Subject: a camera aircraft around our packs and controllers

Hello,

We make lithium packs and flight-control boards for model aircraft. We now want a complete product around them: a ready-to-fly, fixed-wing camera drone with a pusher propeller, for hobby pilots who fly by the picture. Plan for 10,000 a year, at a factory cost below USD 160 including battery and electronics.

It must take our standard pack: 112 × 40 × 30 mm, 250 g, 11.1 V, 2,800 mAh, with an XT60 socket in the middle of one end, 12 mm above the base. The pilot changes it without tools. Our controller board mounts on a 30.5 mm square of holes. The drive is rated at 250 W.

To go in a car it may be at most 1,350 mm in span and 950 mm long, and the wing must come off with one screwdriver. Flying mass is at most 1.5 kg. We want 20 minutes in the air, 70 km/h flat out, and steady flight down to 12 m/s for beginners. It takes off from and lands on paved paths, and must stand 5 g both in a pull-up and in a landing.

The picture must be at least 100 degrees wide with no part of the aircraft in it. Control is on 2.4 GHz and video on 5.8 GHz, and no aerial may stick out. One press on the body must stop the motor, with the finger at least 150 mm from the propeller. It flies in dry weather, from 0 to 40 °C.

We run board assembly and pack lines, a toolroom, and plastics and foam presses. Nearby we buy machining, sheet metal, castings, extrusions, rubber, wire parts, composites and hobby electronics.

Regards,
Product management

The designer's answer:

## What 5 g means

I budget 1.2 kg, inside the 1.5 kg limit. A 5 g pull-up is then 1.2 × 9.81 × 5 = 59 N of lift. A 5 g landing puts about 23 N on each wheel and 15 N on the tail. I also take 6 N on each half of the tail, for pulling out at 25 m/s, and 8 N of full thrust. At 11.1 V, 250 W draws 22.5 A.

## A tail behind a propeller

| Choice | Taken | Alternative | Why it loses |
|---|---|---|---|
| Wing | 1,200 mm span, 0.195 m² | 900 mm, same mean chord, 0.146 m² | At 1.5 kg and a lift coefficient of 1.1 it stalls at 12.2 m/s, against 10.6 |
| Tail support | One boom under the propeller | Two booms beside it | They hang on the wing, so the tail and its linkages come off with it |
| Tail | V, 36° up each side | Tailplane and fin | A third surface to mould and fit |
| Propeller | 165 mm | 180 mm | The boom's top is 88 mm below the shaft, so its 90 mm blades would strike |
| Camera | Fixed in the nose | Gimbal | Extra motors and electronics, against the cost aim |

The two tail panels total about 0.045 m². At 36° they act like 0.029 m² in pitch and 0.016 m² in yaw, about half a metre behind the wing.

The 165 mm propeller clears the boom by 5.5 mm. It turns less than 10 mm behind the end of the pod's sleeve, which holds the boom, so bending of the boom hardly changes that gap.

## Carrying lift into a plastic pod

Foam gives the wing its shape, and a carbon tube 8 × 6 mm, 750 mm long, carries the bending. Half the lift acts about 255 mm out: 29.5 N × 255 mm / 34.4 mm³ = 219 MPa, against 600 MPa or more for a carbon tube with lengthwise fibres.

A centre rib of glass-filled nylon takes the load from the spar to two M3 screws, 132 mm apart. They enter a saddle whose tabs sit in both pod halves.

The boom is a 10 × 8 mm tube. The skid's 15 N acts 327 mm behind the pod: 15 × 327 / 58 mm³ = 85 MPa. Four screws squeeze the pod halves onto the boom, and an upright 2 mm dowel stops it turning. Each tail panel plugs into a mount on its own 4 mm carbon spar, held by one screw.

## Thrust, speed and motor heat

The motor is a bought 2207 outrunner of 1,750 rpm/V, with two ball bearings, driving the propeller directly. I expect 15,000 rpm under load. With 114 mm of pitch that is 28.5 m/s, or 103 km/h, which leaves slip for 70 km/h. At this speed 0.12 N·m is 188 W at the shaft, credible from 250 W.

The motor sits on glass-filled nylon, which keeps its heat off the ABS. Air enters through five vents on each side of the nose and leaves under the motor's bell.

## Four flaps, one servo type

At 25 m/s an aileron of 300 × 40 mm at full throw needs about 383 Pa × 0.012 m² × 0.04 m × 0.25 = 0.046 N·m. A 9 g servo stalls at 0.15 N·m. A 9 mm arm on a 13.5 mm horn makes that 0.225 N·m, with 0.075 N·m available steadily. The ruddervators are smaller and use the same servo and lever ratio. Hinges are polyester film at the lower skin.

## Wheels on one wire

One bent 3 mm spring wire forms both legs and both axles. At the tray, 23 N × 64 mm / 2.65 mm³ = 560 MPa. The 6 mm bend raises this to about 690 MPa on its inside, still elastic in hard-drawn 301 of some 1,500 MPa tensile strength. Wheels run in plain bores. A skid under the tail mount makes the third point.

## Materials and tools for 10,000 a year

| Pieces | Material | Process | What it asks of the shape |
|---|---|---|---|
| Wing, tail, flaps | Foam, 150 g/l | Bead moulding | 3.1 mm trailing edges, so beads fill them |
| Pod halves, hatch, spine, cowl, camera ball, cradle, leg fairings | ABS | Injection moulding | Thin walls, draft |
| Tray, saddle, wing rib, motor mount, propeller, spinner and base | PA6-GF30 | Injection moulding | Ribs, cored bosses |
| Tail mount, horns, clevises, hubs, rod guides, gear keeper | PA6 | Injection moulding, some drilled | Partings that core holes where they can |
| Button; screw caps | PC; TPE | Injection moulding | Cap beads that strip out of the mould |
| Gear wire; pushrods | 301; 304 stainless | Wire bending | Radii the bender can form |
| Tyres | Foam (EVA) | Moulding | One simple ring |
| Hinge and lead tapes | PET | Die cutting | Flat strips |
| Spar, boom, tail spars | Carbon tube | Bought, cut | Stock diameters |

A carbon pod would be stiffer but would screen the aerials. ABS lets them stay inside.

## Pack, leads and the stop button

The pack slides down a sloping cradle onto its XT60 plug, under four lips, and a latch holds it. The hatch above needs only a fingernail.

Thick leads run from the plug to a 30 A speed controller under the wing, and three phase leads go on to the motor. A 1.1 A fuse guards the video unit's pair. Aileron leads lie in a taped groove, and their connector mates as the wing goes down. The flight controller floats in grommets on its 30.5 mm pattern.

The stop button lies ahead of the wing. It clears a latch that gates the throttle signal behind the processor, so a hung processor cannot keep the motor running.

## Building and opening it

1. Load the tray with electronics and tail servos, feed the rods through the boom, and bond on the tail mount.
2. Lay tray, cradle and saddle into the right pod half and screw each to it.
3. Add motor, camera and button, then close the left half.
4. Fit landing gear and tail.
5. Fit propeller and spinner, then the cowl, so the motor's bell can be held against the spanner.
6. Build the wing and screw it down; add pack and hatch.

The left half is the service cover. Eleven screws hold it, and a tail servo comes out only with tray and boom. I accept that slow repair for a pod without service doors.

## Check against the brief

| Target | Verdict |
|---|---|
| Pack, changed without tools | Met at nominal size: hatch and latch work by hand, and the cradle leaves 0.5 mm in length, 0.4 mm in width and 0.2 mm in height; the pack line must confirm that its tolerances fit this, or the cradle needs more room |
| Controller, 30.5 mm holes | Met |
| 250 W drive | Not shown: the 30 A controller carries 22.5 A, but the motor's steady 0.1 N·m comes at 19 A, or 211 W. Its supplier must confirm 250 W steadily, or a larger motor is needed; on a full 12.6 V pack the throttle must be limited to 250 W |
| Span 1,350, length 950 mm | Met: 1,200 and 830 mm |
| Mass 1.5 kg | Met by estimate: about 1.29 kg before leads, above my 1.2 kg budget |
| 20 minutes | To be tested: at a lift-to-drag ratio of 8, 12.8 N / 8 × 14 m/s = 22 W; that is 50 W at 45 % efficiency, plus 8 W for electronics; 25 usable Wh / 58 W = 26 min |
| 70 km/h | To be tested |
| Flight at 12 m/s | To be tested: stall near 10 m/s at 1.3 kg |
| Take-off and landing on paved paths | To be tested; on wheels and skid the propeller clears the ground by more than 50 mm |
| 5 g pull-up and landing | To be tested: at 1.3 kg the lift is 64 N and the spar sees 237 MPa, the gear wire about 750 MPa in its bend, but the glued foam joints need proof |
| Picture 100° wide | Not shown: the lens is the foremost point of the aircraft, which so stays out of view, but if its 117° is the diagonal, an undistorted 4:3 picture is 105° wide, less any video crop; the supplier must confirm 100° in the recorded picture, or a wider lens is needed |
| 2.4 and 5.8 GHz, no outside aerial | Met; range to be tested |
| Stop 150 mm from propeller | Met: about 220 mm |
| Wing off with one screwdriver | Met: two screws under pull-out caps |
| 0 to 40 °C | To be tested, at the motor mount above all |
| USD 160 | Not costed, and a priced parts list is due before release; the fixed camera, one servo type, plain wheel bores and single gear wire serve it |

Two weak spots remain. The balance is set for dense foam; a lighter grade would save mass, but the pack would have to move aft. The high thrust line pushes the nose down, and I estimate that a full-power launch takes 7° of the 20° of up flap.

design.py (build123d, millimetres) builds the pieces and their assembly, and ends with product, the parts list, where each made piece names the folder of its shop programs. Its other words: bodies: what moves as one, the first standing still; joins: how the copies of a body hold; joints: a tree, each at 0 in the pose drawn; stops: copies that meet at the end of a range; loops: pins that close a linkage; cables: drawn only; order: each copy with the way it comes from, and how far; show: about six seconds of the product at work; bends: pressed aside as the other moves; yearly: how many are made in a year; spec: the ratings, loads, sizes and flows of such a product; drives: what moves each axis; tools: tool points with their payload; balances: it walks, flies, swims or balances. Part 1 of 3:

FILE: design.py
"""Camera airplane with a pusher propeller and a V-tail. x runs to the nose from the wing's leading edge, y to the left tip, z up from the wheels."""

import math
from bisect import bisect
from functools import cache
from itertools import accumulate, pairwise

from build123d import *


WALL = 2  # frame inside the pod
THIN = 1.5  # pod, covers, ribs and horns
DRAFT = 1
FOAM_DRAFT = 2
SEAM = 0.5  # gap round the hatch and between the covers
GLUE = 0.1  # bond line round tubes, wires and magnets
THROW = 20  # each flap, each way

# Wing
HALF_SPAN = 600
WING_ROWS = [  # y, leading edge x, trailing edge x, chord line z
    (0, 0, -193, 157.5), (120, 0, -191, 157.5), (170, 0, -189, 157.5), (260, -2.5, -184.5, 157.5), (335, -8, -180.5, 157.5),
    (400, -16, -177, 158.3), (460, -28, -173.5, 160.4), (505, -42, -171, 163.3), (530, -54, -169.5, 165.3), (550, -68, -168.5, 167.2),
    (566, -82, -168, 168.8), (580, -101, -168, 170.2), (589, -117, -168.5, 171.2), (595, -134, -169, 171.8), (HALF_SPAN, -160, -169.5, 172.3)]
WING_FOIL = [  # share of the chord, then the upper and the lower skin in hundredths of it
    (0.01, 1.7, -1.3), (0.04, 3.6, -2), (0.1, 5.9, -2.2), (0.2, 8, -1.4), (0.3, 8.8, -0.6), (0.45, 8.4, 0.5),
    (0.6, 6.8, 1.1), (0.75, 4.4, 1), (0.9, 1.6, 0.5), (1, 0, 0)]
EDGE = 3.1  # trailing edges thick enough for the foam to fill
WING_NOTCH = [(-200, 60), (-189, 44, 30), (-181, 31, 30), (-160, 21)]  # half of the cut-out round the cowl
WING_FRONT, WING_NOSE_HALF = -3, 29.5  # where the pod's deck meets the wing
KEEL = [(-20, -16, 4), (-20, 16, 4), (-134, 15, 4), (-134, -15, 4)]  # pad with which the wing rests on the saddle
SPAR_D, SPAR_BORE, SPAR_LENGTH, SPAR_X, SPAR_Z = 8, 6, 750, -56, 160.5  # carbon tube
LEAD_X, LEAD_WIDTH, LEAD_TOP = -68, 4, 161  # groove for the servo leads
WING_SCREWS = [(-11, 168.3), (-143, 172)]  # x, and z of the cap's seat
POST_D, POST_TOP, POST_FLOOR = 9, 158.5, 2.5  # the saddle's posts stand in the cups of the wing's centre rib
RIB_FOOT, RIB_COVER, RIB_CUP_D, RIB_EYE = 147, 3.5, 11.7, 5  # its lower edge, the foam over it, its cups and the hole for a lead
WING_WASHER = (9, 3.2, 0.8)
WING_PLUG_AT, WING_PLUG, WING_PLUG_NOSE = (LEAD_X, 4.9), (11, 7, 8), (8, 4, 5)  # it mates as the wing goes down on its posts

# Flaps, each in its hinge's coordinates: x forward, y along the hinge, z up
AILERON_AT, AILERON_SWEEP, AILERON_LENGTH = (-152, 61, 159), -2.8, 300
RUDDER_AT, RUDDER_SWEEP, RUDDER_LENGTH = (-598, 8, -3), 9.8, 185
HINGE_GAP, END_GAP = 0.5, 1.6
AILERON_BEVELS, RUDDER_BEVELS = (3, 19), (8, 22)  # fixed side and flap
TAPE_WIDTH, TAPE, TAPE_CHANNEL = 13, 0.05, 15  # hinge film under the flaps
AILERON_TAPE, RUDDER_TAPE = (3, 297), (28, 182)  # from and to along the hinge
LEAD_TAPE, LEAD_TAPE_AT = (38, 128), (-70, 0, 157)  # film over the leads' groove

# Tail panel, in its own plane: x forward, y outward
TAIL_Z, TAIL_ANGLE, TAIL_SPAN = 78.5, 36, 244
TAIL_ROWS = [  # y, leading edge x, trailing edge x
    (-8, -514.5, -628.5), (73, -532, -639.5), (131, -547.5, -648), (178, -565, -655), (211, -585, -660), (230, -603, -663), (240, -621, -664.5), (TAIL_SPAN, -642, -665)]
TAIL_FOIL = [  # cambered downward, which trims the airplane for cruise with its flaps at neutral
    (0.01, 1.4, -1.6), (0.04, 2.6, -3.2), (0.1, 3.6, -4.8), (0.2, 4.1, -6), (0.3, 4, -6.4),
    (0.45, 3.4, -5.9), (0.6, 2.5, -4.6), (0.75, 1.5, -3), (0.9, 0.5, -1.2), (1, 0, 0)]
RUDDER_ROOT = [(-590, 5), (-626, 27, 30), (-640, 56)]  # the flaps are cut back to clear each other
TAIL_SEAT, TAIL_SEAT_X, TAIL_SEAT_SPAN = -5.5, (-580, -526), 20  # flat under each panel's root
TAIL_SPAR, TAIL_SPAR_AT, SPAR_HOLE = (3.96, 3, 130), (-560, 1, -2.2), 4  # carbon tube, its inner end and its hole in the mount
SPAR_SOCKET, SPAR_CORES, TAIL_LOCK = 7, [(-1, 2.5), (5.5, 13.4)], 7  # its socket's width; from and to in y, its hollows; from its end to its screw

# Pod
POD_ROWS = [  # x, top z, deck y, deck z, shoulder y, shoulder z, waist y, waist z, belly y, belly z
    (-208, 158, 4, 157, 7, 143, 6.5, 70, 5.5, 44.5), (-185, 161, 8, 160, 15.5, 143, 13.5, 70, 11, 44), (-160, 166, 11, 165, 24, 143, 20.5, 72, 13, 44),
    (-130, 169, 13, 168, 31, 143, 27, 76, 14, 50), (-100, 170, 14, 169, 34.5, 143, 31, 76, 15, 53), (-60, 170, 14, 169, 37, 143.5, 33.5, 77, 16, 53.5),
    (-3, 170, 16, 169, 38.5, 143.5, 35, 78, 17, 54.5), (25, 166.5, 19, 165.5, 39.5, 137, 35.5, 79, 18, 56), (55, 160.5, 23, 159, 40, 128, 36, 79, 19, 58.5),
    (90, 149.5, 29, 148, 40, 118, 35, 91, 20, 68.5), (126, 136.5, 33, 135, 39.5, 119, 33, 94, 18, 75.5), (146, 129, 35, 127.7, 39.5, 119.5, 27, 92, 14, 78.5),
    (164, 122.5, 35, 121.3, 39, 115, 18, 92, 9, 82)]
POD_ROUNDING = (0.42, 0.2, 0.22, 0.4)  # share of the neighbouring facets that each corner takes
BELLY_RISE = 0.07
POD_PROFILE = [(-205, 185), (-205, 138, 20), (-198, 104, 80), (-205, 72, 20), (-205, 40), (137.5, 40), (163.5, 92, 7),
               (145.5, 109, 4), (146, 117.3), (156.8, 118.5), (153.5, 127), (140, 185)]
PANEL = [(-96, 112, 12), (-60, 141.5, 30), (-10, 141.5, 60), (45, 130, 20), (78, 113, 12), (168, 117.5), (168, 110.5), (80, 102.5, 8), (61, 87, 8), (-88, 83, 10)]
PANEL_DEPTH = 3.2
SCOOP, SCOOP_DEPTH = [(50.5, 117.5), (73, 106), (58, 89.5), (26, 88.5)], 1.6  # sunk facet at the side panel's front
VENT_X, VENT_PITCH, VENTS, VENT_Z, VENT_RISE, VENT_SIZE = 93.5, 10.2, 5, 108, 0.9, (4.5, 6.4)
VENT_RAMP = (3.5, 0.55)  # length and depth of the slope that leads into each
CHIN, CHIN_SEAM = [(50, 56), (86.5, 93.5, 2), (141, 94, 3), (152, 64), (152, 56)], (0.9, 0.4)  # groove round the chin; its width and depth
LEG_HOOD, LEG_HOOD_Y, LEG_HOOD_ROOF = [(77.5, 67), (77.5, 73.3, 2), (105.5, 75, 2), (105.5, 68)], 25, 71.6  # socket round each leg's root
HATCH = [(6, 182), (21, 144, 4), (48.5, 138, 25), (78.5, 123.8, 12), (141.5, 125, 4), (164, 182)]
HATCH_HALF = 37.5  # a land at its widest edge
HATCH_NOTCH = [(0, -26), (21.5, -9.5, 2), (21.5, 9.5, 2), (0, 26)]
HATCH_TABS, HATCH_TAB = [(62, 35, 127.5), (118, 35.4, 121)], (1.3, 6)  # x, outer y and lower z of the ribs that locate it
HATCH_TONGUE, HATCH_TONGUE_Y = [(31, 164), (22, 161), (12, 162), (12, 164.4), (14, 165.2)], 13  # two hook under the deck
NAIL_NOTCH = (12, 3, 1, (132, 125))  # in the rim under each front corner of the hatch
MAGNET_X, MAGNET_Z, MAGNET_D, MAGNET_H, CUP_D = 129, 124, 6, 3, 9  # one pair holds the hatch's nose, far from the compass
WING_SADDLE = [(WING_FRONT, 185), (WING_FRONT, 152.5), (-20, 152.4), (-50, 154.6), (-87, 157.2), (-116, 158.1),
               (-160.5, 157.4), (-160.5, 161.8), (-168, 161.8), (-168, 154), (-220, 154), (-220, 185)]
BUTTON_AT, BUTTON_LEAN, BUTTON_SIZE = (11.5, 0, 168.8), 7, (11.5, 17)
BUTTON_RIM, BUTTON_STEM = (2.5, 3.7), (3.5, 1, 16.1)  # depths of the flange; width, thickness and depth of the stem's ribs
CAMERA_Z, BALL_X, BALL_D, LENS_X, LENS_D = 105.5, 152, 27, 165, 10
BALL_DOME, BALL_BACK, BALL_EAR = 16, 12, 17  # radius of the dome
CAMERA_BLADE, CAMERA_PITCH = (12, 1.2), 17.6  # length and thickness of the blade under the ball; between the camera's screws
COWL_SCREW, NOSE_SCREW = (-175, 143), (148, 86)  # x and z; they also clamp the blades of cowl and camera ball
DEEP_SCREWS, SPIGOT_D, SPIGOT = [(-38, 129), (-70, 63), (55, 67)], 5, 4  # with a well on both sides, and a spigot that guides the left half
BOOM_SCREWS = [(x, z) for x in (-197, -166) for z in (51.5, 70.5)]  # they draw the halves shut on the boom
MOUNT_SCREWS, MOUNT_HALF = [(-186.5, 141), (-178, 128)], 9.5  # from both sides into the motor mount
POD_SCREWS = [*DEEP_SCREWS, NOSE_SCREW, COWL_SCREW]  # the left half is the service cover
POD_PILOT, POD_GRIP, BOOM_GRIP, POD_CLEAR, POD_HEAD = 1.8, 9, 5.5, 2.4, 4.7  # for tapping screws 2.2
BOOM_RIBS, BOOM_RIB_TOP = (-159.4, -166, -174, -190, -197), 71
AIR_OUTLET = (13.5, 15, 2, (-208, 137.5))  # under the motor's bell, where the propeller draws the air out
BEZEL = [(144, 31.7, 17.8), (155.3, 17, 15.3)]  # x, half width, half height
SPINE_ROWS = [  # x, half width, rim z, top z
    (-167.6, 17.6, 162, 173.5), (-160, 17.8, 162, 174), (-143, 16.5, 164, 175), (-126, 15, 167, 176), (-100, 12, 170, 177.3), (-70, 10.5, 171.5, 177.8),
    (-40, 12, 169.5, 176.3), (-22, 17.5, 165.5, 173.3), (-11, 22, 162, 171.3), (-3.4, 24.5, 159.5, 169.9)]
CAP_SIZE, CAP_WELL, CAP_STEM, CAP_BEAD = (9.5, 15), 6.2, 2.6, 0.2  # each cap plugs its screw's well with a beaded stem
CAP_NOTCH = (1, 6)  # for a fingernail

# Propeller drive
PROP_Z, PROP_D, PROP_PITCH, PROP_POSE = 154, 165, 114, 25
COWL = [(-212.5, 17.5), (-192, 19), (-168.4, 19.5)]  # x, radius
COWL_BLADE, COWL_LIP = (9, 1.2), (-185, 12, 1.3, 17.3)  # length and thickness; x, length, thickness and outer y
PROP_SEAT_X, SPINNER_LENGTH, SPINNER_D = -213.5, 40.5, 34
HUB_D, HUB_BORE, HUB_HEIGHT, SHAFT_D, STUD = 12, 5.1, 6, 5, 13  # the 5 mm seat and M5 stud of small propellers
BLADE_ROOM, SPINNER_WALL = 7, 1.7  # height of the cone's notches, and its wall
SPINNER_HOOK = (6, 1, 9.5, 0.5)  # width, thickness, height and barb of the two hooks on which the cone snaps
SPINNER_GROOVE = (0.24, 0.85)  # depth and height of the cone's groove: shallower than the barbs, which stay sprung against its floor
PROP_NUT = (8, 5, 10.5)  # across flats, height and flange
BLADE_ROWS = [(4, 5.6, 3.4), (17, 8.4, 2.6), (27, 14, 2.2), (38, 16.5, 1.9), (55, 15, 1.5), (70, 11, 1.2), (79, 7, 1.1), (PROP_D / 2, 4, 1)]  # radius, chord, thickness
BLADE_ROOT_ANGLE, BLADE_LAND = 36, 0.9

# Boom and tail mount
BOOM_Z, BOOM_D, BOOM_BORE, BOOM_X = 61, 10, 8, (-552, -160)
SOCKET = [(-213, 7), (-200, 7.6)]  # x and radius of the pod's sleeve
BOOM_SLIT = 0.4  # the halves' ribs and bosses stay this far apart round the boom, so that their screws squeeze it
DOWEL_X, DOWEL, DOWEL_RIBS = -182, (2, 20), 8  # an upright pin clocks the boom in two ribs this far from its axis
DOWEL_STOP, DOWEL_PLAY = 6, 0.5  # a short rib beyond each of its ends keeps it in: their length, and the play at each end
BOOM_SLOT, BOOM_KEY = 2, 6  # width of the slots in its ends; length of the tail mount's key in the rear one
MOUNT_D, MOUNT_FRONT = 13.4, -517.5
SKID = [(-523, 57.5), (-539.5, 29, 2.5), (-555, 49, 12), (-569, 54.5, 20), (-590, 56.5, 6), (-600, 64, 1.2),
        (-584, 65.5, 6), (-577.5, 71), (-552.5, 71), (-552.5, 57.5)]
PYLON = [(-521, 65), (-524, 68.5, 3), (-523.3, 71.4), (-577, 71.4), (-573, 68), (-558, 67.5), (-551, 65)]
SKID_THICK, PYLON_THICK, SEAT_THICK = 2.2, 4.4, 1.8

# Landing gear
WHEEL_X, WHEEL_Y, WHEEL_D, WHEEL_WIDTH, RIM_D = 82, 72, 40, 9, 24
GEAR_WIRE, GEAR_TOP, GEAR_HALF, GEAR_BEND = 3, 90, 9, 6
KEEPER_WIDTH, KEEPER_TIP, KEEPER_REACH = 6, 2, 7  # the keeper's narrow tip props the middle of the tongue, and its screw stands behind it
AXLE_Y, HUB_FACES, FLANGE, AXLE_CAP, HUB_PLAY = (61.2, 77.8), (-3, 3), 1.2, (7.5, 3.6), 0.3
COLLAR, END_FLOAT = (6, 3.05, 1.4), 0.2  # a ring keeps each hub off the wire's bend
LEG_ROOT, LEG_FOOT, LEG_ARC = (92, 21, 68.3), (76, 62, 32), 50
LEG_ROWS = [(0, -12, 11), (0.24, -8.5, 10), (0.29, -8, 9), (0.34, -7.5, 5.5), (0.65, -5.5, 4.8), (0.97, -4, 3.8)]  # share of the leg, rear and front edge from the wire
LEG_THICK, LEG_EDGE = 4.4, 1.4

# Frame inside the pod
TAB_LENGTH, TAB_REACH, LUG, FIT = 10, 3, 16, 0.1  # tabs that sit in pockets of both pod halves
END_PLAY = 0.8  # each frame is placed by its first pair of tabs, and the others have this much play lengthwise
FUNNEL = (0.9, 1.2)  # lead-in of each pocket: width and depth
FORK = (8, 4.5)  # forks by which each frame is screwed to the right half: width, and from the frame to the screw
TRAY_FORKS, SADDLE_FORKS, CRADLE_FORK = [(-42, 24), (76, 21)], [(-100, 24), (-2, 27)], (54, 22.2)  # x, and y of the outer face
TRAY_Z, TRAY = 82, [(-137, 20, 3), (-125, 22.5), (-105, 22.5), (-90, 26), (60, 26), (87, 20), (103, 20), (123, 18.6, 3), (126, 7), (135, 5, 3)]
TRAY_TABS = [(-30, 26), (-115, 22.5), (42, 26), (95, 20)]  # x, and y of the shoulder; the last pair carries the landing gear
TRAY_WINDOWS = [(-74, 0, 34, 12), (-25, 0, 44, 12), (22, 0, 28, 12), (10, 17, 56, 9), (10, -17, 56, 9)]  # middle x and y, length, width
TRAY_RIB_X, TRAY_RIB_Y, TRAY_RIB_DEPTH, GEAR_BOX_Z = (-94, 93), 9, 6, (75, 93.5)
SADDLE_Z, SADDLE = 144, [(-151, 11, 3), (-142, 20), (-126, 20), (-116, 24), (-35, 28), (17, 28), (32, 14.5), (62, 14.5, 3)]
SADDLE_TABS = [(-24, 28), (-134, 20), (10, 28)]
SADDLE_WINDOWS = [(-101, 0, 36, 26), (-38, 0, 24, 16)]
SADDLE_RIB_X, SADDLE_RIB_Y, SADDLE_RIB_HEIGHT = (-141, 4), 18, 4  # two ribs beside the wing's keel spread its lift
DECK_HOLES = [(10, 15), (10, -15)]  # ways down for the leads of GPS and switch
CRADLE_AT, CRADLE_SLOPE, CRADLE_LENGTH, CRADLE_SIDE, CRADLE_END = (-12, 0, 87.5), 15.5, 118, 14, 22
CRADLE_WINDOWS = [(22, 0, 28, 22), (56, 0, 28, 22)]
CRADLE_TABS, CRADLE_LIPS, LIP_SIZE = [(20, 26), (88, 26)], (14, 95), (14, 2.8, 1.5)  # the lips lie over the pack: length, reach and thickness
LIP_LEAD, WALL_LEAD, BATTERY_PLAY = (6, 2.2), (6, 1.5), 0.2  # run and rise of the slopes that lead the pack in
LATCH, LATCH_PLAY, LATCH_STOP = (30, 16, 1.6), 0.5, 3.6  # length, width and barb; its stop lands on the heat sink after 2.9 of travel
BOSS_D, PILOT = 6, 2.4  # for tapping screws 2.9

# Electrics
BATTERY, SOCKET_SIZE, SOCKET_HEIGHT = (112, 40, 30), (15.6, 8), 12  # 3 cells, 2800 mAh; the socket is an XT60
POLE_D, POLE_PITCH, SOCKET_FLANGE = 3.5, 7.2, (1.5, 20.6, 12)
SHROUD, SHROUD_WALL, SOCKET_KEY = 7, 0.9, 2.4  # XT60: depth and wall of the shroud round the pins, and the two cut corners that key it
FUSE_AT, FUSE_SIZE = (-32, 13), (6, 10, 3)
BOARD_AT, BOARD_SIZE, BOARD_THICK, BOARD_ROUNDING = (-71, 0, 92.5), (54, 40), 1.6, 3
BOARD_HOLES, BOARD_HOLE, VIDEO_HOLE = 30.5, 4, 3.2  # 30.5 mm flight controller pattern; for grommets, and for screws 2.9
DAMPER_D, DAMPER, DAMPER_FREE = 6.5, 2.2, 2.5  # each flange of a grommet, fitted and free; its sleeve sets the squeeze
SLEEVE, SLEEVE_FLANGE = (3, 2.3, 2 * DAMPER + BOARD_THICK), 0.5
JST = {"SH": (1, 3, 2.9, 4.3, 2), "PH": (2, 3.9, 4.5, 6, 2), "XH": (2.5, 4.9, 5.75, 7, 2.8)}  # pitch, length past the pins, width, height, plug above it
PLUGS = {  # series, poles, place on the flight controller and angle; each kind of lead has a size of its own
    "left ruddervator": ("PH", 3, (-23, 13.5), 90), "right ruddervator": ("PH", 3, (-23, -13.5), 90),
    "throttle": ("XH", 5, (-22.8, 0), 90), "ailerons": ("PH", 6, (-16.4, 0), 90),
    "gps": ("SH", 6, (-5, 16.3), 0), "video": ("SH", 3, (5.5, 16.3), 0), "switch": ("SH", 5, (-5, -16.3), 180), "receiver": ("SH", 4, (5.5, -16.3), 180)}
VIDEO_AT, VIDEO_SIZE = (104, 0, 96), (38, 1.2, 13)  # width, board, heat sink
ESC_X, ESC_SIZE = -33, (52, 26, 9)
GPS_X, GPS_SIZE = 48, (25, 25, 8)
RECEIVER_X, RECEIVER_SIZE = 55, (32, 19, 6)
SWITCH_X, SWITCH_SIZE, SWITCH_HEIGHT, SWITCH_TRAVEL = 9.5, (12, 14, 1.6), 6.6, 0.25
CAMERA_BARREL, CAMERA_HOLDER, CAMERA_BOARD = 13, (13, 5), (16, 22.6, 1.2)

MOTOR_D, MOTOR_H, MOTOR_BASE, MOTOR_FOOT, STATOR_D, STACK = 27.9, 19.2, 24, 3.5, 22, 7
MOTOR_CROSS = 16  # four M3
BEARING, BEARING_Z = (4, 9, 4), (1, 12.2)
FIREWALL, FIREWALL_THICK, FIREWALL_EYE = [(10, 10, 4), (-10.5, 10, 3), (-15, 6.5, 3), (-27, 6.5, 2)], 2.5, 7  # height from the shaft, and y
GUSSET = [(-192.5, 149), (-184.5, 142), (-176, 129), (-178, 126.5), (-192.5, 127.5)]
MOTOR_WASHER = (7, 3.2, 0.5)
PHASE_D, TIE_AT, TIE_STRAP, TIE_HEAD = 3.2, -17.8, (2.5, 1), (3.6, 5, 4.7)  # a cable tie 2.5 x 100 holds the phase leads to the firewall's neck

# Micro servo 9 g: z is its output's axis, the ears lie on z = 0
SERVO_LENGTH, SERVO_WIDTH, SERVO_UP, SERVO_DOWN, SERVO_AXIS = 22.8, 12.2, 6.8, 15.9, 6.1
SERVO_EARS, SERVO_EAR, SERVO_HOLES, SERVO_COLLAR, SERVO_SPLINE, SERVO_TOP = 32.3, 2.5, (-19.2, 8.6), (11.6, 4), 4.8, 13.8
ARM_Z, ARM_RADIUS, ARM_REACH = 14.25, 9, 11.3
AILERON_SERVO, AILERON_HORN = (60, 2.5), 115  # ahead of and above the hinge; along it
TAIL_SERVO = (-110, 12.5)

# Linkages: the rods are of hard-drawn wire
ROD_D, ROD_HOLE, ROD_BEND, ROD_JOG, ROD_TIP, ROD_THREAD = 1.6, 1.7, 2.4, 3.3, 6, 9
HORN_RADIUS, HORN_EYE, HORN_FOOT = 13.5, 2.4, (-8.5, -21.5, 18)  # the foot's front, rear and width
TAIL_HORN_AT, TAIL_HORN_FOOT, TAIL_HORN_SKEW = -10.8, (-7.5, -17.5, 21, 51), 10.5  # along the hinge; the foot's front, rear, inner and outer edge; its sweep
CLEVIS_LENGTH, CLEVIS_WIDTH, CLEVIS_HEIGHT, CLEVIS_SLOT = 13, 4.4, 4, (5, 2.1)
ROD_IN_CLEVIS, CLEVIS_BOSS = 6, 4.25  # the pin is a screw M1.6, whose head sits on the boss
TAIL_ROD_RUN = [(-148, 2), (-560, 2.8)]  # x and y of the straight run through the boom, with room for the swing of arm and horn
GUIDE_LENGTH, GUIDE_SLOT = 4, 1.9  # a guide in each end of the boom keeps the rods from buckling


def tan(degrees):
    return math.tan(math.radians(degrees))


def steps(first, last, count):
    return [first + (last - first) * k / (count - 1) for k in range(count)]


def blend(rows, at):
    """The row whose first size is at, on smooth curves through the given rows."""
    rates = [[(v - u) / (b[0] - a[0]) for u, v in zip(a, b)] for a, b in pairwise(rows)]
    slopes = [rates[0], *([2 * p * q / (p + q) if p * q > 0 else 0 for p, q in zip(a, b)] for a, b in pairwise(rates)), rates[-1]]
    k = min(max(bisect([row[0] for row in rows], at) - 1, 0), len(rows) - 2)
    h = rows[k + 1][0] - rows[k][0]
    t = (at - rows[k][0]) / h
    return [(1 + 2 * t) * (1 - t) ** 2 * a + t * (1 - t) ** 2 * h * p + t * t * (3 - 2 * t) * b + t * t * (t - 1) * h * q
            for a, b, p, q in zip(rows[k], rows[k + 1], slopes[k], slopes[k + 1])]


def grown(corners, by):
    """The outline of corners (u, v) or (u, v, radius), moved outward."""
    points = [Vector(*c[:2]) for c in corners]
    turn = math.copysign(1, sum(a.cross(b).Z for a, b in pairwise([*points, points[0]])))
    out = []
    for k, (point, corner) in enumerate(zip(points, corners)):
        before, after = (point - points[k - 1]).normalized(), (points[(k + 1) % len(points)] - point).normalized()
        point += (before + after).cross(Vector(0, 0, turn)) * by / (1 + before.dot(after))
        radius = [max(r + by * turn * math.copysign(1, before.cross(after).Z), 0.3) for r in corner[2:]]
        out.append((point.X, point.Y, *radius))
    return out


def rounded_path(points, radii, closed=False):
    """Straight lines through the points, with an arc of its radius at each corner."""
    ends, edges = [], []
    for k, (point, radius) in enumerate(zip(points, radii)):
        back, on = (points[k - 1] - point).normalized(), (points[(k + 1) % len(points)] - point).normalized()
        reach = radius / tan(back.get_angle(on) / 2) if radius else 0
        ends.append((point + back * reach, point + on * reach, -back))
    for (start, end, way), following in pairwise(ends + ends[:closed]):
        if start != end:
            edges.append(Edge.make_tangent_arc(start, way, end))
        edges.append(Edge.make_line(end, following[0]))
    return Wire(edges)


def outline(corners):
    """A flat face through corners (u, v) or (u, v, radius)."""
    return Face(rounded_path([Vector(*c[:2]) for c in corners], [sum(c[2:]) for c in corners], closed=True))


def symmetric(half):
    return [*half, *[(u, -v, *radius) for u, v, *radius in half[::-1]]]


def oblong(length, width, radius=0, at=(0, 0), angle=0):
    """The corners of a rectangle."""
    spots = [Vector(u * length / 2, v * width / 2).rotate(Axis.Z, angle) + at for u, v in ((-1, -1), (1, -1), (1, 1), (-1, 1))]
    return [(p.X, p.Y, radius) if radius else (p.X, p.Y) for p in spots]


def prism(corners, first, last, draft=DRAFT, plane=Plane.XY, true_at=None):
    """The outline drawn along the plane's normal from first to last, narrowing that way by the draft; it has its true size at first or true_at."""
    true_at = first if true_at is None else true_at
    lean = tan(draft) * math.copysign(1, last - first)
    return Solid.make_loft([plane.offset(h) * outline(grown(corners, (true_at - h) * lean)).outer_wire() for h in (first, last)], ruled=True)


def across(corners, first, last, draft=DRAFT, true_at=None):
    """A prism of corners (x, z) along y."""
    return prism(corners, -first, -last, draft, Plane.XZ, None if true_at is None else -true_at)


def turned(corners, plane=Plane.XY, angle=360):
    """The outline of corners (radius, height), revolved about the plane's normal."""
    return plane * Solid.revolve(Plane.XZ * outline(corners), angle, Axis.Z)


def peg(d, first, last, at=(0, 0), draft=0.6, plane=Plane.XY):
    """A round boss or core pin along the plane's normal, d across at first and widening toward last."""
    return turned([(0, first), (d / 2, first), (d / 2 + abs(last - first) * tan(draft), last), (0, last)], Plane(plane.location * Pos(*at)))


def lengthwise(z):
    """Coordinates whose normal is the airplane's x at height z, and whose x is up."""
    return Plane((0, 0, z), x_dir=(0, 0, 1), z_dir=(1, 0, 0))


def mirrored(shape):
    return shape.mirror(Plane.XZ)


def both(shape):
    return [shape, mirrored(shape)]


def foil(y, lead, trail, z, skins):
    """A wing section at y."""
    chord = lead - trail
    side = lambda k, way: [(lead - row[0] * chord, y, z + row[k] * chord / 100 + way * EDGE / 2 * row[0] ** 0.5) for row in skins]
    points = [*side(1, 1)[::-1], (lead, y, z), *side(2, -1)]
    shares = [*(-row[0] ** 0.5 for row in skins[::-1]), 0, *(row[0] ** 0.5 for row in skins)]
    return Wire([Edge.make_spline(points, parameters=shares), Edge.make_line(points[-1], points[0])])


def sided(place, side):
    """A place on the left side, or with side -1 its mirror image on the right."""
    plane = Plane(place)
    flip = lambda v: Vector(v.X, side * v.Y, v.Z)
    return Plane(flip(plane.origin), x_dir=flip(plane.x_dir), z_dir=flip(plane.z_dir)).location


def spot(place, x=0, y=0, z=0):
    return (place * Pos(x, y, z)).position


def bent_wire(points, radii, d):
    path = rounded_path(points, radii)
    with BuildPart() as wire:
        with BuildSketch(Plane(points[0], z_dir=points[1] - points[0])):
            Circle(d / 2)
        sweep(path=path)
    return wire.part


# Places on the left side

SIDES = {"left": 1, "right": -1}
AILERON_HINGE = Location(AILERON_AT, (0, 0, AILERON_SWEEP))
RUDDER_HINGE = Location(RUDDER_AT, (0, 0, RUDDER_SWEEP))
TAIL = Location((0, 0, TAIL_Z), (TAIL_ANGLE, 0, 0))
TAIL_HORN = Pos(spot(RUDDER_HINGE, y=TAIL_HORN_AT))
WING_SERVO = AILERON_HINGE * Location((AILERON_SERVO[0], AILERON_HORN - ROD_JOG - ARM_Z, AILERON_SERVO[1]), (-90, 0, 0))
POD_SERVO = Location((*TAIL_SERVO, TRAY_Z), (180, 0, 0))
ARM = Location((0, 0, ARM_Z), (0, 0, 90))
BUTTON = Location(BUTTON_AT, (0, BUTTON_LEAN, 0))
CRADLE = Location(CRADLE_AT, (0, -CRADLE_SLOPE, 0))
CAMERA = Pos(BALL_X, 0, 0) * lengthwise(CAMERA_Z).location
MOTOR = Plane((PROP_SEAT_X + MOTOR_H, 0, PROP_Z), x_dir=(0, 0, 1), z_dir=(-1, 0, 0)).location
PROPELLER = MOTOR * Location((0, 0, MOTOR_H), (0, 0, PROP_POSE))
WHEEL = Location((WHEEL_X, WHEEL_Y, WHEEL_D / 2), (-90, 0, 0))
LEG_CHORD = Vector(LEG_FOOT) - Vector(LEG_ROOT)
LEG_LENGTH = math.hypot(LEG_CHORD.Y, LEG_CHORD.Z)
LEG = Location(LEG_ROOT, (math.degrees(math.atan2(LEG_CHORD.Z, LEG_CHORD.Y)), 0, 0))
LEG_SAG = math.sqrt(LEG_ARC**2 - (LEG_CHORD.length / 2) ** 2)  # from the chord down to the centre of the wire's arc
LEG_KNEE = spot(LEG, LEG_CHORD.X / 2, LEG_LENGTH / 2, LEG_ARC**2 / LEG_SAG - LEG_SAG)
GEAR_HEEL = LEG_KNEE + (Vector(LEG_ROOT) - LEG_KNEE) * ((LEG_KNEE.Y - GEAR_HALF) / (LEG_KNEE.Y - LEG_ROOT[1]))
KEEPER = Pos(GEAR_HEEL.X, 0, GEAR_BOX_Z[0])
BOARD_SCREWS = oblong(BOARD_HOLES, BOARD_HOLES)
MOTOR_HOLES = oblong(MOTOR_CROSS / math.sqrt(2), MOTOR_CROSS / math.sqrt(2))
CAMERA_SCREWS = [(0, side * CAMERA_PITCH / 2) for side in SIDES.values()]
CAMERA_SEAT = LENS_X - BALL_X - 0.6 - CAMERA_BARREL - CAMERA_HOLDER[1]  # the face of the camera's board
TAIL_SPAR_PLACE = Location(TAIL_SPAR_AT, (-90, 0, 0))
SPAR_MOUTH = TAIL_SPAR_PLACE * Pos(0, 0, TAIL_SEAT_SPAN - TAIL_SPAR_AT[1])
TAIL_SCREW = Location((TAIL_SPAR_AT[0], TAIL_SPAR_AT[1] + TAIL_LOCK, TAIL_SEAT - SEAT_THICK), (180, 0, 0))
WASHER_Z = POST_TOP + POST_FLOOR
FRAME_SCREWS = [*[Vector(x, y, TRAY_Z + WALL + FORK[1]) for x, y in TRAY_FORKS], spot(CRADLE, *CRADLE_FORK, -WALL - FORK[1]),
                *[Vector(x, y, SADDLE_Z - FORK[1]) for x, y in SADDLE_FORKS]]
BOSS_FACES = {**dict.fromkeys((NOSE_SCREW, COWL_SCREW, *BOOM_SCREWS), 0), **dict.fromkeys(DEEP_SCREWS, SPIGOT), **dict.fromkeys(MOUNT_SCREWS, MOUNT_HALF)}  # their y
POLES = [Location((0, side * POLE_PITCH / 2, 0), (0, 90, 0)) for side in SIDES.values()]


# Wing and tail: bead-moulded foam of 150 g a litre, for which mass and balance hold


@cache
def wing_skin():
    """The left half."""
    stations = [HALF_SPAN * math.sin(math.radians(a)) for a in steps(0, 88, 25)]
    return Solid.make_loft([foil(*blend(WING_ROWS, y), WING_FOIL) for y in stations])


@cache
def tail_skin():
    root = TAIL_ROWS[0][0]
    stations = [root + (TAIL_SPAN - root) * math.sin(math.radians(a)) for a in steps(0, 84, 20)]
    return Solid.make_loft([foil(*blend(TAIL_ROWS, y), 0, TAIL_FOIL) for y in stations])


def flap_space(first, last, front, bevel, widen):
    """All that lies behind a hinge from first to last along it: its front leans by the bevel, its ends by widen."""
    level = lambda z: [(x, y, z) for x, y in ((front + z * tan(bevel), first - z * tan(widen)), (front + z * tan(bevel), last + z * tan(widen)),
            (-70, last + z * tan(widen)), (-70, first - z * tan(widen)))]
    return Solid.make_loft([Wire.make_polygon(level(z)) for z in (-10, 14)], ruled=True)


def tape_channel(first, last):
    return prism(oblong(TAPE_CHANNEL, last - first, at=(0, (first + last) / 2)), -10, 0, 8, true_at=0)


def wing_pockets():
    """The left half of what is sunk into the wing's underside."""
    x, arm = AILERON_SERVO[0], AILERON_HORN - ROD_JOG
    middle, ears = x + SERVO_AXIS - SERVO_LENGTH / 2, arm - ARM_Z
    rooms = [oblong(SERVO_LENGTH, SERVO_UP + SERVO_DOWN, at=(middle, ears + (SERVO_UP - SERVO_DOWN) / 2)),
             oblong(SERVO_EARS, SERVO_EAR + 0.5, at=(middle, ears + SERVO_EAR / 2)),
             oblong(24, 14, at=(x - 1.5, arm - 1.5)), oblong(20, 14, at=(x + 13, ears + 1 - SERVO_DOWN))]
    servo = [AILERON_HINGE * prism(grown(room, FIT), -12, AILERON_SERVO[1] + SERVO_WIDTH / 2, FOAM_DRAFT, true_at=AILERON_SERVO[1] + SERVO_WIDTH / 2) for room in rooms]
    return [*servo, AILERON_HINGE * tape_channel(0, AILERON_LENGTH), Pos(LEAD_TAPE_AT) * tape_channel(LEAD_TAPE[0] - 1, LEAD_TAPE[1] + 1)]


def rib_web(gap=0):
    """The centre rib's web, which follows the spine's trough; with a gap, its slot in the foam."""
    (front, _), (rear, _) = WING_SCREWS
    top = [(x, rim - RIB_COVER + gap) for x, _, rim, _ in SPINE_ROWS if rear <= x <= front]
    foot = 140 if gap else RIB_FOOT
    return prism(oblong(200, WALL + 2 * gap, at=(LEAD_X, 0)), foot, 175, 0.5, true_at=168) & across([(rear, 130), *top, (front, 130)], -5, 5, 0)


def wing_grooves():
    """The spar's bed, the leads' groove, the rib's slot and the room for the wing's plug."""
    r, reach = SPAR_D / 2 + 0.05, spot(WING_SERVO, z=4 - SERVO_DOWN).Y + 4
    bed = [(SPAR_X - r - 0.7, 140), (SPAR_X + r + 0.7, 140), (SPAR_X + r - 0.1, SPAR_Z + r, r - 0.05), (SPAR_X - r + 0.1, SPAR_Z + r, r - 0.05)]
    plug = oblong(WING_PLUG[0] + 7, WING_PLUG[1] + 3.4, at=(LEAD_X + 1.5, WING_PLUG_AT[1]))
    return [across(bed, -SPAR_LENGTH / 2 - 1, SPAR_LENGTH / 2 + 1, 0), rib_web(GLUE),
            *[prism(room, 140, LEAD_TOP, FOAM_DRAFT, true_at=LEAD_TOP) for room in (oblong(LEAD_WIDTH, 2 * reach, at=(LEAD_X, 0)), plug)]]


def spine_bed():
    """The trough in the wing that the spine lies in."""
    rows = [blend(SPINE_ROWS, x) for x in steps(-165, 0.5, 28)]
    return Solid.make_loft([Wire.make_polygon([(x, -half - FIT, rim), (x, half + FIT, rim), (x, half + 0.6, rim + 14), (x, -half - 0.6, rim + 14)])
                            for x, half, rim, _ in rows])


def wing_openings():
    """What is cut down through the wing: the left aileron's bay, the notches for cowl and deck, and the room for the rib's cups."""
    (front, _), (rear, _), room = *WING_SCREWS, RIB_CUP_D + 0.6
    notches = [symmetric(WING_NOTCH), oblong(10, 2 * WING_NOSE_HALF, at=(WING_FRONT + 4.7, 0)), oblong(2 * room, room, room / 2 - 0.3, (front + room / 2, 0))]
    return [AILERON_HINGE * flap_space(-END_GAP / 2, AILERON_LENGTH + END_GAP / 2, HINGE_GAP / 2, AILERON_BEVELS[0], FOAM_DRAFT),
            *[prism(notch, 180, 140, FOAM_DRAFT, true_at=158) for notch in notches], peg(room - 0.3, 140, 180, (rear, 0))]


@cache
def make_wing():
    with BuildPart() as wing:
        add(wing_skin())
        add(wing_openings(), mode=Mode.SUBTRACT)
        add(spine_bed(), mode=Mode.SUBTRACT)
        add(wing_pockets(), mode=Mode.SUBTRACT)
        mirror(about=Plane.XZ)
        add(prism(KEEL, 161, SADDLE_Z + WALL, FOAM_DRAFT))
        add(wing_grooves(), mode=Mode.SUBTRACT)
    return wing.part


def plug_holder(mouth, depth, gap):
    """A frame for one half of the wing's connector, which goes in at the mouth and stops on a shoulder after the depth; and its core."""
    body, way = oblong(*WING_PLUG[:2], at=WING_PLUG_AT), math.copysign(1, depth)
    floor = mouth + depth
    core = prism(grown(body, GLUE), mouth - way * gap, floor, 0.5, true_at=floor) + prism(grown(body, -0.7), floor, floor + way * 2, 0.5)
    return prism(grown(body, THIN), mouth, floor + way * 1.2, 0.5), core


def rib_cores():
    """What is sunk into the centre rib from below: the cups' bores with their lead-ins, and the seat of the wing's plug."""
    r = POST_D / 2 + 0.15
    cup = [(0, RIB_FOOT - 1), (r + 0.55, RIB_FOOT - 1), (r + 0.55, RIB_FOOT), (r + 0.12, RIB_FOOT + 1), (r, POST_TOP), (0, POST_TOP)]
    return [*[turned(cup, Plane((x, 0, 0))) for x, _ in WING_SCREWS], plug_holder(RIB_FOOT, WING_PLUG[2], 1)[1]]


def rib_holes():
    """Across the web: the spar's hole, and the way for the right aileron's lead."""
    return [peg(d, 1.3, -8, at, 0, Plane.XZ) for d, at in ((SPAR_D + GLUE, (SPAR_X, SPAR_Z)), (RIB_EYE, (LEAD_X, LEAD_TOP - 1.5)))]


def make_wing_rib():
    """It takes the lift from the spar to the two wing screws."""
    (washer, _, thick), places = WING_WASHER, [(x, 0) for x, _ in WING_SCREWS]
    with BuildPart() as rib:
        add(rib_web())
        add([peg(RIB_CUP_D, WASHER_Z + thick, RIB_FOOT, at) for at in places])
        add(plug_holder(RIB_FOOT, WING_PLUG[2], 1)[0])
        add([*rib_cores(), *rib_holes()], mode=Mode.SUBTRACT)
        with Locations(*[(*at, WASHER_Z + thick) for at in places]):
            CounterBoreHole(1.65, washer / 2 + FIT, thick)
    return rib.part


def horn_seat(front, rear, first, last):
    return prism(oblong(front - rear + 4, last - first + 2 * FIT, at=((front + rear) / 2 + 2 - FIT, (first + last) / 2)), -10, 0, 8, true_at=0)


def aileron_recesses():
    front, rear, width = HORN_FOOT
    return [tape_channel(-5, AILERON_LENGTH + 5), horn_seat(front, rear, AILERON_HORN - width / 2, AILERON_HORN + width / 2)]


@cache
def make_left_aileron():
    with BuildPart() as aileron:
        add(AILERON_HINGE.inverse() * wing_skin())
        add(flap_space(END_GAP / 2, AILERON_LENGTH - END_GAP / 2, -HINGE_GAP / 2, -AILERON_BEVELS[1], -FOAM_DRAFT), mode=Mode.INTERSECT)
        add(aileron_recesses(), mode=Mode.SUBTRACT)
    return aileron.part


def make_right_aileron():
    return mirror(make_left_aileron(), Plane.XZ)


def ruddervator_bay():
    """The flap's room in the panel, and the channel for its tape."""
    return RUDDER_HINGE * flap_space(-40, RUDDER_LENGTH + END_GAP / 2, HINGE_GAP / 2, RUDDER_BEVELS[0], FOAM_DRAFT), RUDDER_HINGE * tape_channel(-40, RUDDER_LENGTH - 1)


def tail_root():
    """What the mitre takes off a panel's root."""
    return prism([(z * tan(TAIL_ANGLE) + FIT, z) for z in (-12, 12)] + [(-20, 12), (-20, -12)], -650, -500, 0, Plane.YZ)


def tail_pockets():
    """What is sunk into a panel's underside: the flat for the mount's seat, the room for its socket, and the spar's bed."""
    (rear, front), (x, first, z), r = TAIL_SEAT_X, TAIL_SPAR_AT, TAIL_SPAR[0] / 2 + 0.05
    seat = prism(oblong(front - rear + 2 * FIT, 2 * (TAIL_SEAT_SPAN + FIT), at=((front + rear) / 2, 0)), -12, TAIL_SEAT, 8, true_at=TAIL_SEAT)
    roof = z + SPAR_SOCKET / 2 + FIT
    socket = prism(oblong(SPAR_SOCKET + 2 * FIT, 2 * (TAIL_SEAT_SPAN + FIT), at=(x, 0)), -12, roof, FOAM_DRAFT, true_at=roof)
    bed = [(x - r - 0.4, -12), (x + r + 0.4, -12), (x + r - 0.05, z + r, r - 0.05), (x - r + 0.05, z + r, r - 0.05)]
    return [seat, socket, across(bed, TAIL_SEAT_SPAN - 1, first + TAIL_SPAR[2] + 0.5, 0)]


@cache
def make_left_tail_panel():
    with BuildPart() as panel:
        add(tail_skin())
        add(ruddervator_bay(), mode=Mode.SUBTRACT)
        add(tail_pockets(), mode=Mode.SUBTRACT)
        add(tail_root(), mode=Mode.SUBTRACT)
    return panel.part


def make_right_tail_panel():
    return mirror(make_left_tail_panel(), Plane.XZ)


@cache
def make_left_ruddervator():
    front, rear, _, outer = TAIL_HORN_FOOT
    with BuildPart() as flap:
        add(RUDDER_HINGE.inverse() * tail_skin())
        add(flap_space(-10, RUDDER_LENGTH - END_GAP / 2, -HINGE_GAP / 2, -RUDDER_BEVELS[1], -FOAM_DRAFT), mode=Mode.INTERSECT)
        add(RUDDER_HINGE.inverse() * prism([*RUDDER_ROOT, (-660, 56), (-660, -20), (-590, -20)], 12, -8, FOAM_DRAFT, true_at=0), mode=Mode.SUBTRACT)
        add(tape_channel(-15, RUDDER_LENGTH + 5), mode=Mode.SUBTRACT)
        add(RUDDER_HINGE.inverse() * TAIL_HORN * horn_seat(front, rear - TAIL_HORN_SKEW, 0, outer), mode=Mode.SUBTRACT)
    return flap.part


def make_right_ruddervator():
    return mirror(make_left_ruddervator(), Plane.XZ)


def film_strip(first, last):
    with BuildPart() as tape:
        with BuildSketch():
            RectangleRounded(TAPE_WIDTH, last - first, 1)
        extrude(amount=TAPE)
    return tape.part


def make_aileron_tape():
    return film_strip(*AILERON_TAPE)


def make_ruddervator_tape():
    return film_strip(*RUDDER_TAPE)


def make_lead_tape():
    return film_strip(*LEAD_TAPE)


def tube(d, bore, length):
    with BuildPart() as length_of_tube:
        with BuildSketch():
            Circle(d / 2)
            Circle(bore / 2, mode=Mode.SUBTRACT)
        extrude(amount=length)
    return length_of_tube.part


def make_spar():
    return tube(SPAR_D, SPAR_BORE, SPAR_LENGTH)


def make_tail_spar():
    with BuildPart() as spar:
        add(tube(*TAIL_SPAR))
        with Locations((0, 0, TAIL_LOCK)):  # for the tip of the screw that locks it
            Cylinder(1.05, 2 * TAIL_SPAR[0], rotation=(90, 0, 0), mode=Mode.SUBTRACT)
    return spar.part


def make_boom():
    """x is up. The slots in its ends take the rod guides' ears and the tail mount's key; they and the dowel's hole lie in one plane."""
    length = BOOM_X[1] - BOOM_X[0]
    with BuildPart() as boom:
        add(tube(BOOM_D, BOOM_BORE, length))
        for end, depth in ((0, BOOM_KEY + GUIDE_LENGTH), (length, GUIDE_LENGTH)):
            with Locations((0, 0, end)):
                Box(2 * BOOM_D, BOOM_SLOT, 2 * depth, mode=Mode.SUBTRACT)
        with Locations((0, 0, DOWEL_X - BOOM_X[0])):
            Cylinder(DOWEL[0] / 2, 2 * BOOM_D, rotation=(0, 90, 0), mode=Mode.SUBTRACT)
    return boom.part


def tail_seat(top, bottom, span):
    """The half section (y, z) of the V under the tail panels."""
    edge = lambda y, z: (spot(TAIL, 0, y, z).Y, spot(TAIL, 0, y, z).Z)
    middle = lambda z: (0, TAIL_Z + z / math.cos(math.radians(TAIL_ANGLE)))
    return [middle(top), edge(span, top), edge(span, bottom), middle(bottom)]


def boom_bore():
    """The tail mount's socket: a shoulder stops the boom, a key clocks it, and four parallel lands in the drafted bore align it."""
    r, end, axis = BOOM_D / 2 + GLUE, BOOM_X[0], lengthwise(BOOM_Z)
    bore = turned([(0, end - 1.5), (r - 0.7, end - 1.5), (r - 0.7, end), (r, end), (r + 0.3, MOUNT_FRONT - 0.4), (r + 0.63, MOUNT_FRONT), (0, MOUNT_FRONT)], axis)
    land = [(r - 0.08, end), (r + 1, end), (r + 1, MOUNT_FRONT - 0.5), (r + 0.4, MOUNT_FRONT - 0.5), (r - 0.08, MOUNT_FRONT - 2.5)]
    half = BOOM_SLOT / 2 - 0.025
    key = [(end - 2, half), (end + BOOM_KEY - 1.2, half), (end + BOOM_KEY - 0.2, half - 0.4)]
    lands = [turned(land, Plane(axis.location * Rot(0, 0, angle - 6)), 12) for angle in (45, 135, 225, 315)]
    return bore.cut(*lands, prism(symmetric(key), BOOM_Z - BOOM_D, BOOM_Z + BOOM_D, 0))


def spar_cores():
    """The hollows in the left tail spar's socket, which leave two bridges over the spar."""
    x, _, z = TAIL_SPAR_AT
    above = prism(tail_seat(20, z - SPAR_HOLE / 2 - 0.05, 30), x - 5, x + 5, 0, Plane.YZ)
    return [above & prism(oblong(SPAR_HOLE + FIT, last - first, at=(x, (first + last) / 2)), 110, BOOM_Z, 0.5, true_at=TAIL_Z - 5) for first, last in SPAR_CORES]


@cache
def tail_mount_blank():
    x, _, z = TAIL_SPAR_AT
    socket = prism(tail_seat(z + SPAR_SOCKET / 2, TAIL_SEAT - 1, TAIL_SEAT_SPAN), x - 5, x + 5, 0, Plane.YZ)
    with BuildPart() as mount:
        add(across(SKID, 0, SKID_THICK / 2, 0))
        add(across(PYLON, 0, PYLON_THICK / 2, 0))
        add(prism(tail_seat(TAIL_SEAT, TAIL_SEAT - SEAT_THICK, TAIL_SEAT_SPAN), *TAIL_SEAT_X, 0, Plane.YZ))
        add(socket & prism(oblong(SPAR_SOCKET, 60, at=(x, 0)), BOOM_Z, 100, 0.5, true_at=TAIL_Z))
        add(spar_cores(), mode=Mode.SUBTRACT)
        mirror(about=Plane.XZ)
        add(turned([(0, MOUNT_FRONT), (MOUNT_D / 2, MOUNT_FRONT, 0.4), (MOUNT_D / 2, BOOM_X[0] - 1.5, 1), (0, BOOM_X[0] - 1.5)], lengthwise(BOOM_Z)))
        add(boom_bore(), mode=Mode.SUBTRACT)
    return mount.part


def make_tail_mount():
    with BuildPart() as mount:
        add(tail_mount_blank())
        with Locations(*[sided(TAIL * SPAR_MOUTH, side) for side in SIDES.values()]):
            CounterSinkHole(SPAR_HOLE / 2, SPAR_HOLE / 2 + 0.4, TAIL_SEAT_SPAN - TAIL_SPAR_AT[1] + 0.5, 90)
        with Locations(*[sided(TAIL * TAIL_SCREW, side) for side in SIDES.values()]):  # for tapping screws 2
            Hole(0.8, TAIL_SPAR_AT[2] - TAIL_SEAT + SEAT_THICK)
    return mount.part


# Pod and its covers


def pod_section(x, inset):
    """The left half of the pod's section: a deck, a flank, a side and a belly, with rounded corners."""
    _, top, deck_y, deck_z, shoulder_y, shoulder_z, waist_y, waist_z, belly_y, belly = blend(POD_ROWS, x)
    corners = [(deck_y, deck_z), (shoulder_y, shoulder_z), (waist_y, waist_z), (belly_y, belly + BELLY_RISE * belly_y)]
    ring = [Vector(x, y, z) for y, z in grown([(0, top), *corners, (0, belly), *[(-y, z) for y, z in corners[::-1]]], -inset)[:6]]
    poles = [ring[0], *(p for k, f in enumerate(POD_ROUNDING, 1)
                        for p in (ring[k] + (ring[k - 1] - ring[k]) * f, ring[k], ring[k] + (ring[k + 1] - ring[k]) * f)), ring[-1]]
    points = [poles[0], *((a + b * 4 + c) / 6 for a, b, c in zip(poles, poles[1:], poles[2:])), poles[-1]]
    skin = Edge.make_spline(points, [poles[1] - poles[0], poles[-1] - poles[-2]], parameters=list(range(len(points))), scale=False)
    return Wire([skin, Edge.make_line(points[-1], points[0])])


@cache
def pod_loft(inset):
    return Solid.make_loft([pod_section(x, inset) for x in steps(POD_ROWS[0][0], POD_ROWS[-1][0], 32)])


def side_y(x, z):
    """How far out the pod's flat side lies."""
    shoulder_y, shoulder_z, waist_y, waist_z = blend(POD_ROWS, x)[4:8]
    return waist_y + (shoulder_y - waist_y) * (z - waist_z) / (shoulder_z - waist_z)


def outside_of(stations, depth):
    """All that lies outboard of a floor sunk by depth(x, z) into the pod's side."""
    floors = [[(x, side_y(x, z) - depth(x, z), z) for z in (78, 147)] for x in stations]
    return Solid.make_loft([Wire.make_polygon([low, high, (high[0], 70, high[2]), (low[0], 70, low[2])]) for low, high in floors])


def side_panel(inset):
    """The recess that runs from the nose along each side."""
    return outside_of(steps(-104, 174, 24), lambda x, z: PANEL_DEPTH + inset) & across(grown(PANEL, inset), 45, 15, 3, true_at=36)


def scoop(inset):
    return outside_of(steps(18, 78, 6), lambda x, z: PANEL_DEPTH + SCOOP_DEPTH + inset) & across(grown(SCOOP, inset), 45, 25, 3, true_at=34)

def nacelle(inset, front):
    """The round body behind the wing, as far as x = front."""
    with BuildPart() as body:
        with BuildSketch(Plane.XZ):
            with BuildLine():
                skin = Spline(*[(x, PROP_Z - r + inset) for x, r in COWL], (-150, PROP_Z - COWL[-1][1] + inset))
                Polyline(skin @ 1, (-150, PROP_Z), (COWL[0][0], PROP_Z), skin @ 0)
            make_face()
        revolve(axis=Axis((0, 0, PROP_Z), (1, 0, 0)))
        split(bisect_by=Plane.YZ.offset(front), keep=Keep.BOTTOM)
    return body.part


def bezel(inset):
    rings = [lengthwise(CAMERA_Z).offset(x - inset).location * Rot(0, 0, 90) * Wire.make_ellipse(wide - inset, high - inset) for x, wide, high in BEZEL]
    return Solid.make_loft(rings, ruled=True)


def leg_hood():
    (rear, low), *_, (front, _) = LEG_HOOD
    inside = [(rear + THIN, low - 5), (rear + THIN, LEG_HOOD_ROOF, 1), (front - THIN, LEG_HOOD_ROOF + 1, 1), (front - THIN, low - 5)]
    return across(LEG_HOOD, -1, LEG_HOOD_Y, 0.5, true_at=LEG_HOOD_Y) - across(inside, LEG_HOOD_Y + 1, -2, 0.5, true_at=LEG_HOOD_Y)


@cache
def pod_body(inset):
    """The left half of the pod as one solid; with an inset, the room inside it."""
    rounds = [bezel(inset), nacelle(inset, -155)]
    if not inset:
        rounds += [turned([(0, SOCKET[0][0]), *[(r, x) for x, r in SOCKET], (0, SOCKET[1][0])], lengthwise(BOOM_Z)), leg_hood()]
    with BuildPart() as body:
        add(pod_loft(inset))
        add(across(grown(POD_PROFILE, -inset), -1, 45, 1.5, true_at=0), mode=Mode.INTERSECT)
        add(side_panel(inset), mode=Mode.SUBTRACT)
        add(scoop(inset), mode=Mode.SUBTRACT)
        add([shape.split(Plane.XZ, Keep.BOTTOM) for shape in rounds])
    return body.part


def hatch_space(gap, reach=45):
    """The left half of the hatch's opening, less the gap."""
    return across(grown(HATCH, -gap), reach, -1, true_at=35) - prism(grown(HATCH_NOTCH, gap), 155, 185, 3, true_at=166)


def pod_pockets():
    """Sleeves on the wall, with funnels, for the tabs of tray, saddle, cradle and camera ball: (x, z), slope, tab, y of the face."""
    flat = lambda k: (TAB_LENGTH + END_PLAY * bool(k), WALL)
    places = [((x, z + WALL / 2), 0, flat(k), y) for z, tabs in ((TRAY_Z, TRAY_TABS), (SADDLE_Z, SADDLE_TABS)) for k, (x, y) in enumerate(tabs)]
    places += [(tuple(spot(CRADLE, x, 0, -WALL / 2))[::2], CRADLE_SLOPE, flat(k), y) for k, (x, y) in enumerate(CRADLE_TABS)]
    places += [((BALL_X - BALL_BACK + WALL / 2, CAMERA_Z), 90, flat(0), BALL_EAR)]
    sleeves, (wide, deep) = [], FUNNEL
    for at, slope, tab, y in places:
        slot = grown(oblong(*tab, at=at, angle=slope), FIT)
        funnel = across(slot, y - 0.1, y + deep, math.degrees(math.atan(wide / deep)), true_at=y + deep)
        sleeves.append(across(grown(slot, THIN), 45, y, 0.5, true_at=y) - across(slot, y - 1, 46, 0.5, true_at=y + TAB_REACH) - funnel)
    return sleeves


def well_floor(side, at):
    """How far from the seam a screw's well ends, if this half has one there."""
    if side > 0 or at in MOUNT_SCREWS:
        return BOSS_FACES[at] + WALL
    return POD_GRIP - SPIGOT if at in DEEP_SCREWS else None


def pod_bosses(side):
    """Screw bosses: the left half takes the heads; the right half takes the threads, and has a boss for each fork of the frames."""
    reach = lambda at: 1 - MOUNT_HALF if at in MOUNT_SCREWS else 1
    forks = [peg(POD_PILOT + 3, -y, -45, (x, z), plane=Plane.XZ) - peg(POD_PILOT - 0.45, -46, 1 - y, (x, z), 0.55, Plane.XZ) for x, y, z in FRAME_SCREWS if side < 0]
    return [*[peg(POD_HEAD + 2.8 if well_floor(side, at) else POD_PILOT + 3, reach(at), -45, at, plane=Plane.XZ) for at in BOSS_FACES], *forks]


def pod_spigots(side):
    """On the right half; they enter the left one before any tab does."""
    r = SPIGOT_D / 2
    return [turned([(0, -1), (r + 0.04, -1), (r, SPIGOT - 1), (r - 0.7, SPIGOT), (0, SPIGOT)], Plane.XZ.shift_origin((x, 0, z))) for x, z in DEEP_SCREWS if side < 0]


def vent(k):
    """One of the nose's air inlets, and the ramp ahead of it."""
    (width, height), (run, depth), x, z = VENT_SIZE, VENT_RAMP, VENT_X + k * VENT_PITCH, VENT_Z + k * VENT_RISE
    slope = outside_of([x, x + width / 2 + run + 1], lambda at, _: PANEL_DEPTH + depth * (x + width / 2 + run - at) / run)
    return across(oblong(width, height, 0.6, (x, z)), 45, 27, true_at=34) + (slope & across(oblong(20, height - 1.4, at=(x + 10, z)), 45, 27, true_at=34))


@cache
def chin_seam():
    width, depth = CHIN_SEAM
    return across(grown(CHIN, width / 2), 45, -1, 0.5, true_at=30) - across(grown(CHIN, -width / 2), -2, 46, 0.5, true_at=30) - pod_loft(depth)


def pod_openings(side):
    """What the outer half of the mould cuts into the shell and through it."""
    wells = [peg(POD_HEAD, -well_floor(side, at), -45, at, plane=Plane.XZ) for at in BOSS_FACES if well_floor(side, at)]
    return [hatch_space(0), across(oblong(*NAIL_NOTCH), 45, 34, true_at=38), across(WING_SADDLE, 45, -1, 0.6, true_at=15),
            across(oblong(*AIR_OUTLET), 20, -1, 0.6, true_at=10), chin_seam(), *[vent(k) for k in range(VENTS)], *wells]


def screw_hole(side, at):
    """A pilot hole, or a clearance hole behind the socket for a spigot or for a boss of the motor mount."""
    face, floor = BOSS_FACES[at], well_floor(side, at)
    if side < 0 and at not in MOUNT_SCREWS:
        return peg(POD_PILOT - 0.1, -(floor or (BOOM_GRIP if at in BOOM_SCREWS else POD_GRIP)), SPIGOT + 1, at, 0.5, Plane.XZ)
    hole = peg(POD_CLEAR, -floor, 1, at, plane=Plane.XZ)
    return hole + peg(SPIGOT_D + 2 * FIT, -face, 1, at, plane=Plane.XZ) if face else hole


def pod_bores(side):
    """What the inner half of the mould cuts through the shell: the openings on the seam, and the screw holes."""
    r, rear, front = BOOM_D / 2, SOCKET[0][0] - 2, BOOM_X[1]
    camera = turned([(0, BALL_X - 8.5), (BALL_D / 2 + 0.3, BALL_X - 8.5), (BALL_D / 2 + 0.3, LENS_X), (0, LENS_X)], lengthwise(CAMERA_Z))
    boom = turned([(0, rear), (r, rear), (r, front), (r - 0.7, front), (r - 0.7, front + 3), (0, front + 3)], lengthwise(BOOM_Z))
    dowel = peg(DOWEL[0] + 0.04, BOOM_Z - DOWEL[1] / 2, BOOM_Z + DOWEL[1] / 2, (DOWEL_X, 0), 0)
    button = BUTTON * prism(grown(oblong(*BUTTON_SIZE, 3), 0.25), -4.5, 1, 0)
    gear = [across(oblong(7.5, 10, at=(GEAR_HEEL.X - 1, GEAR_HEEL.Z)), -1, 19, 2, true_at=10),
            across(oblong(10, 10, at=(GEAR_HEEL.X - KEEPER_REACH + 1, GEAR_HEEL.Z)), -1, KEEPER_WIDTH / 2 + SEAM, 2, true_at=3)]
    blades = [peg(8.5, -thick / 2, 1, at, plane=Plane.XZ) for at, (_, thick) in ((COWL_SCREW, COWL_BLADE), (NOSE_SCREW, CAMERA_BLADE))]
    slit = pod_body(THIN) & across(oblong(60, 40, at=(DOWEL_X, BOOM_Z)), -1, BOOM_SLIT / 2, 0)
    return [camera, boom, slit, dowel, button, *gear, *blades, *[screw_hole(side, at) for at in BOSS_FACES]]


@cache
def pod_shell():
    """The skin and the room with its ribs, which both halves share."""
    rear, front = BOOM_RIBS[3], BOOM_RIBS[2]
    ribs = [*[oblong(1.2, 32, at=(x, BOOM_RIB_TOP - 16)) for x in BOOM_RIBS],
            *[oblong(front - rear, 1.2, at=((front + rear) / 2, BOOM_Z + way * DOWEL_RIBS)) for way in (1, -1)],
            *[oblong(DOWEL_STOP, 1.2, at=(DOWEL_X, BOOM_Z + way * ((DOWEL[1] + 1.2) / 2 + DOWEL_PLAY))) for way in (1, -1)]]
    with BuildPart() as room:
        add(pod_body(THIN))
        add([across(rib, 30, -1, 0.5, true_at=0) for rib in ribs], mode=Mode.SUBTRACT)
        add(pod_pockets(), mode=Mode.SUBTRACT)
    return pod_body(0), room.part


@cache
def pod_half(side):
    """A pod half, drawn on the left."""
    skin, room = pod_shell()
    room = room.cut(*pod_bosses(side))
    with BuildPart() as half:
        add(skin)
        add(room, mode=Mode.SUBTRACT)
        for spigot in pod_spigots(side):
            add(spigot)
        add(pod_openings(side), mode=Mode.SUBTRACT)
        add(pod_bores(side), mode=Mode.SUBTRACT)
    return half.part


def make_left_pod_half():
    return pod_half(1)


def make_right_pod_half():
    return mirror(pod_half(-1), Plane.XZ)


def magnet_seat(way):
    """The pocket for a magnet; way is 1 for the upper one."""
    return peg(MAGNET_D + 2 * GLUE, MAGNET_Z + way * MAGNET_H, MAGNET_Z - way, (MAGNET_X, 0), 0)
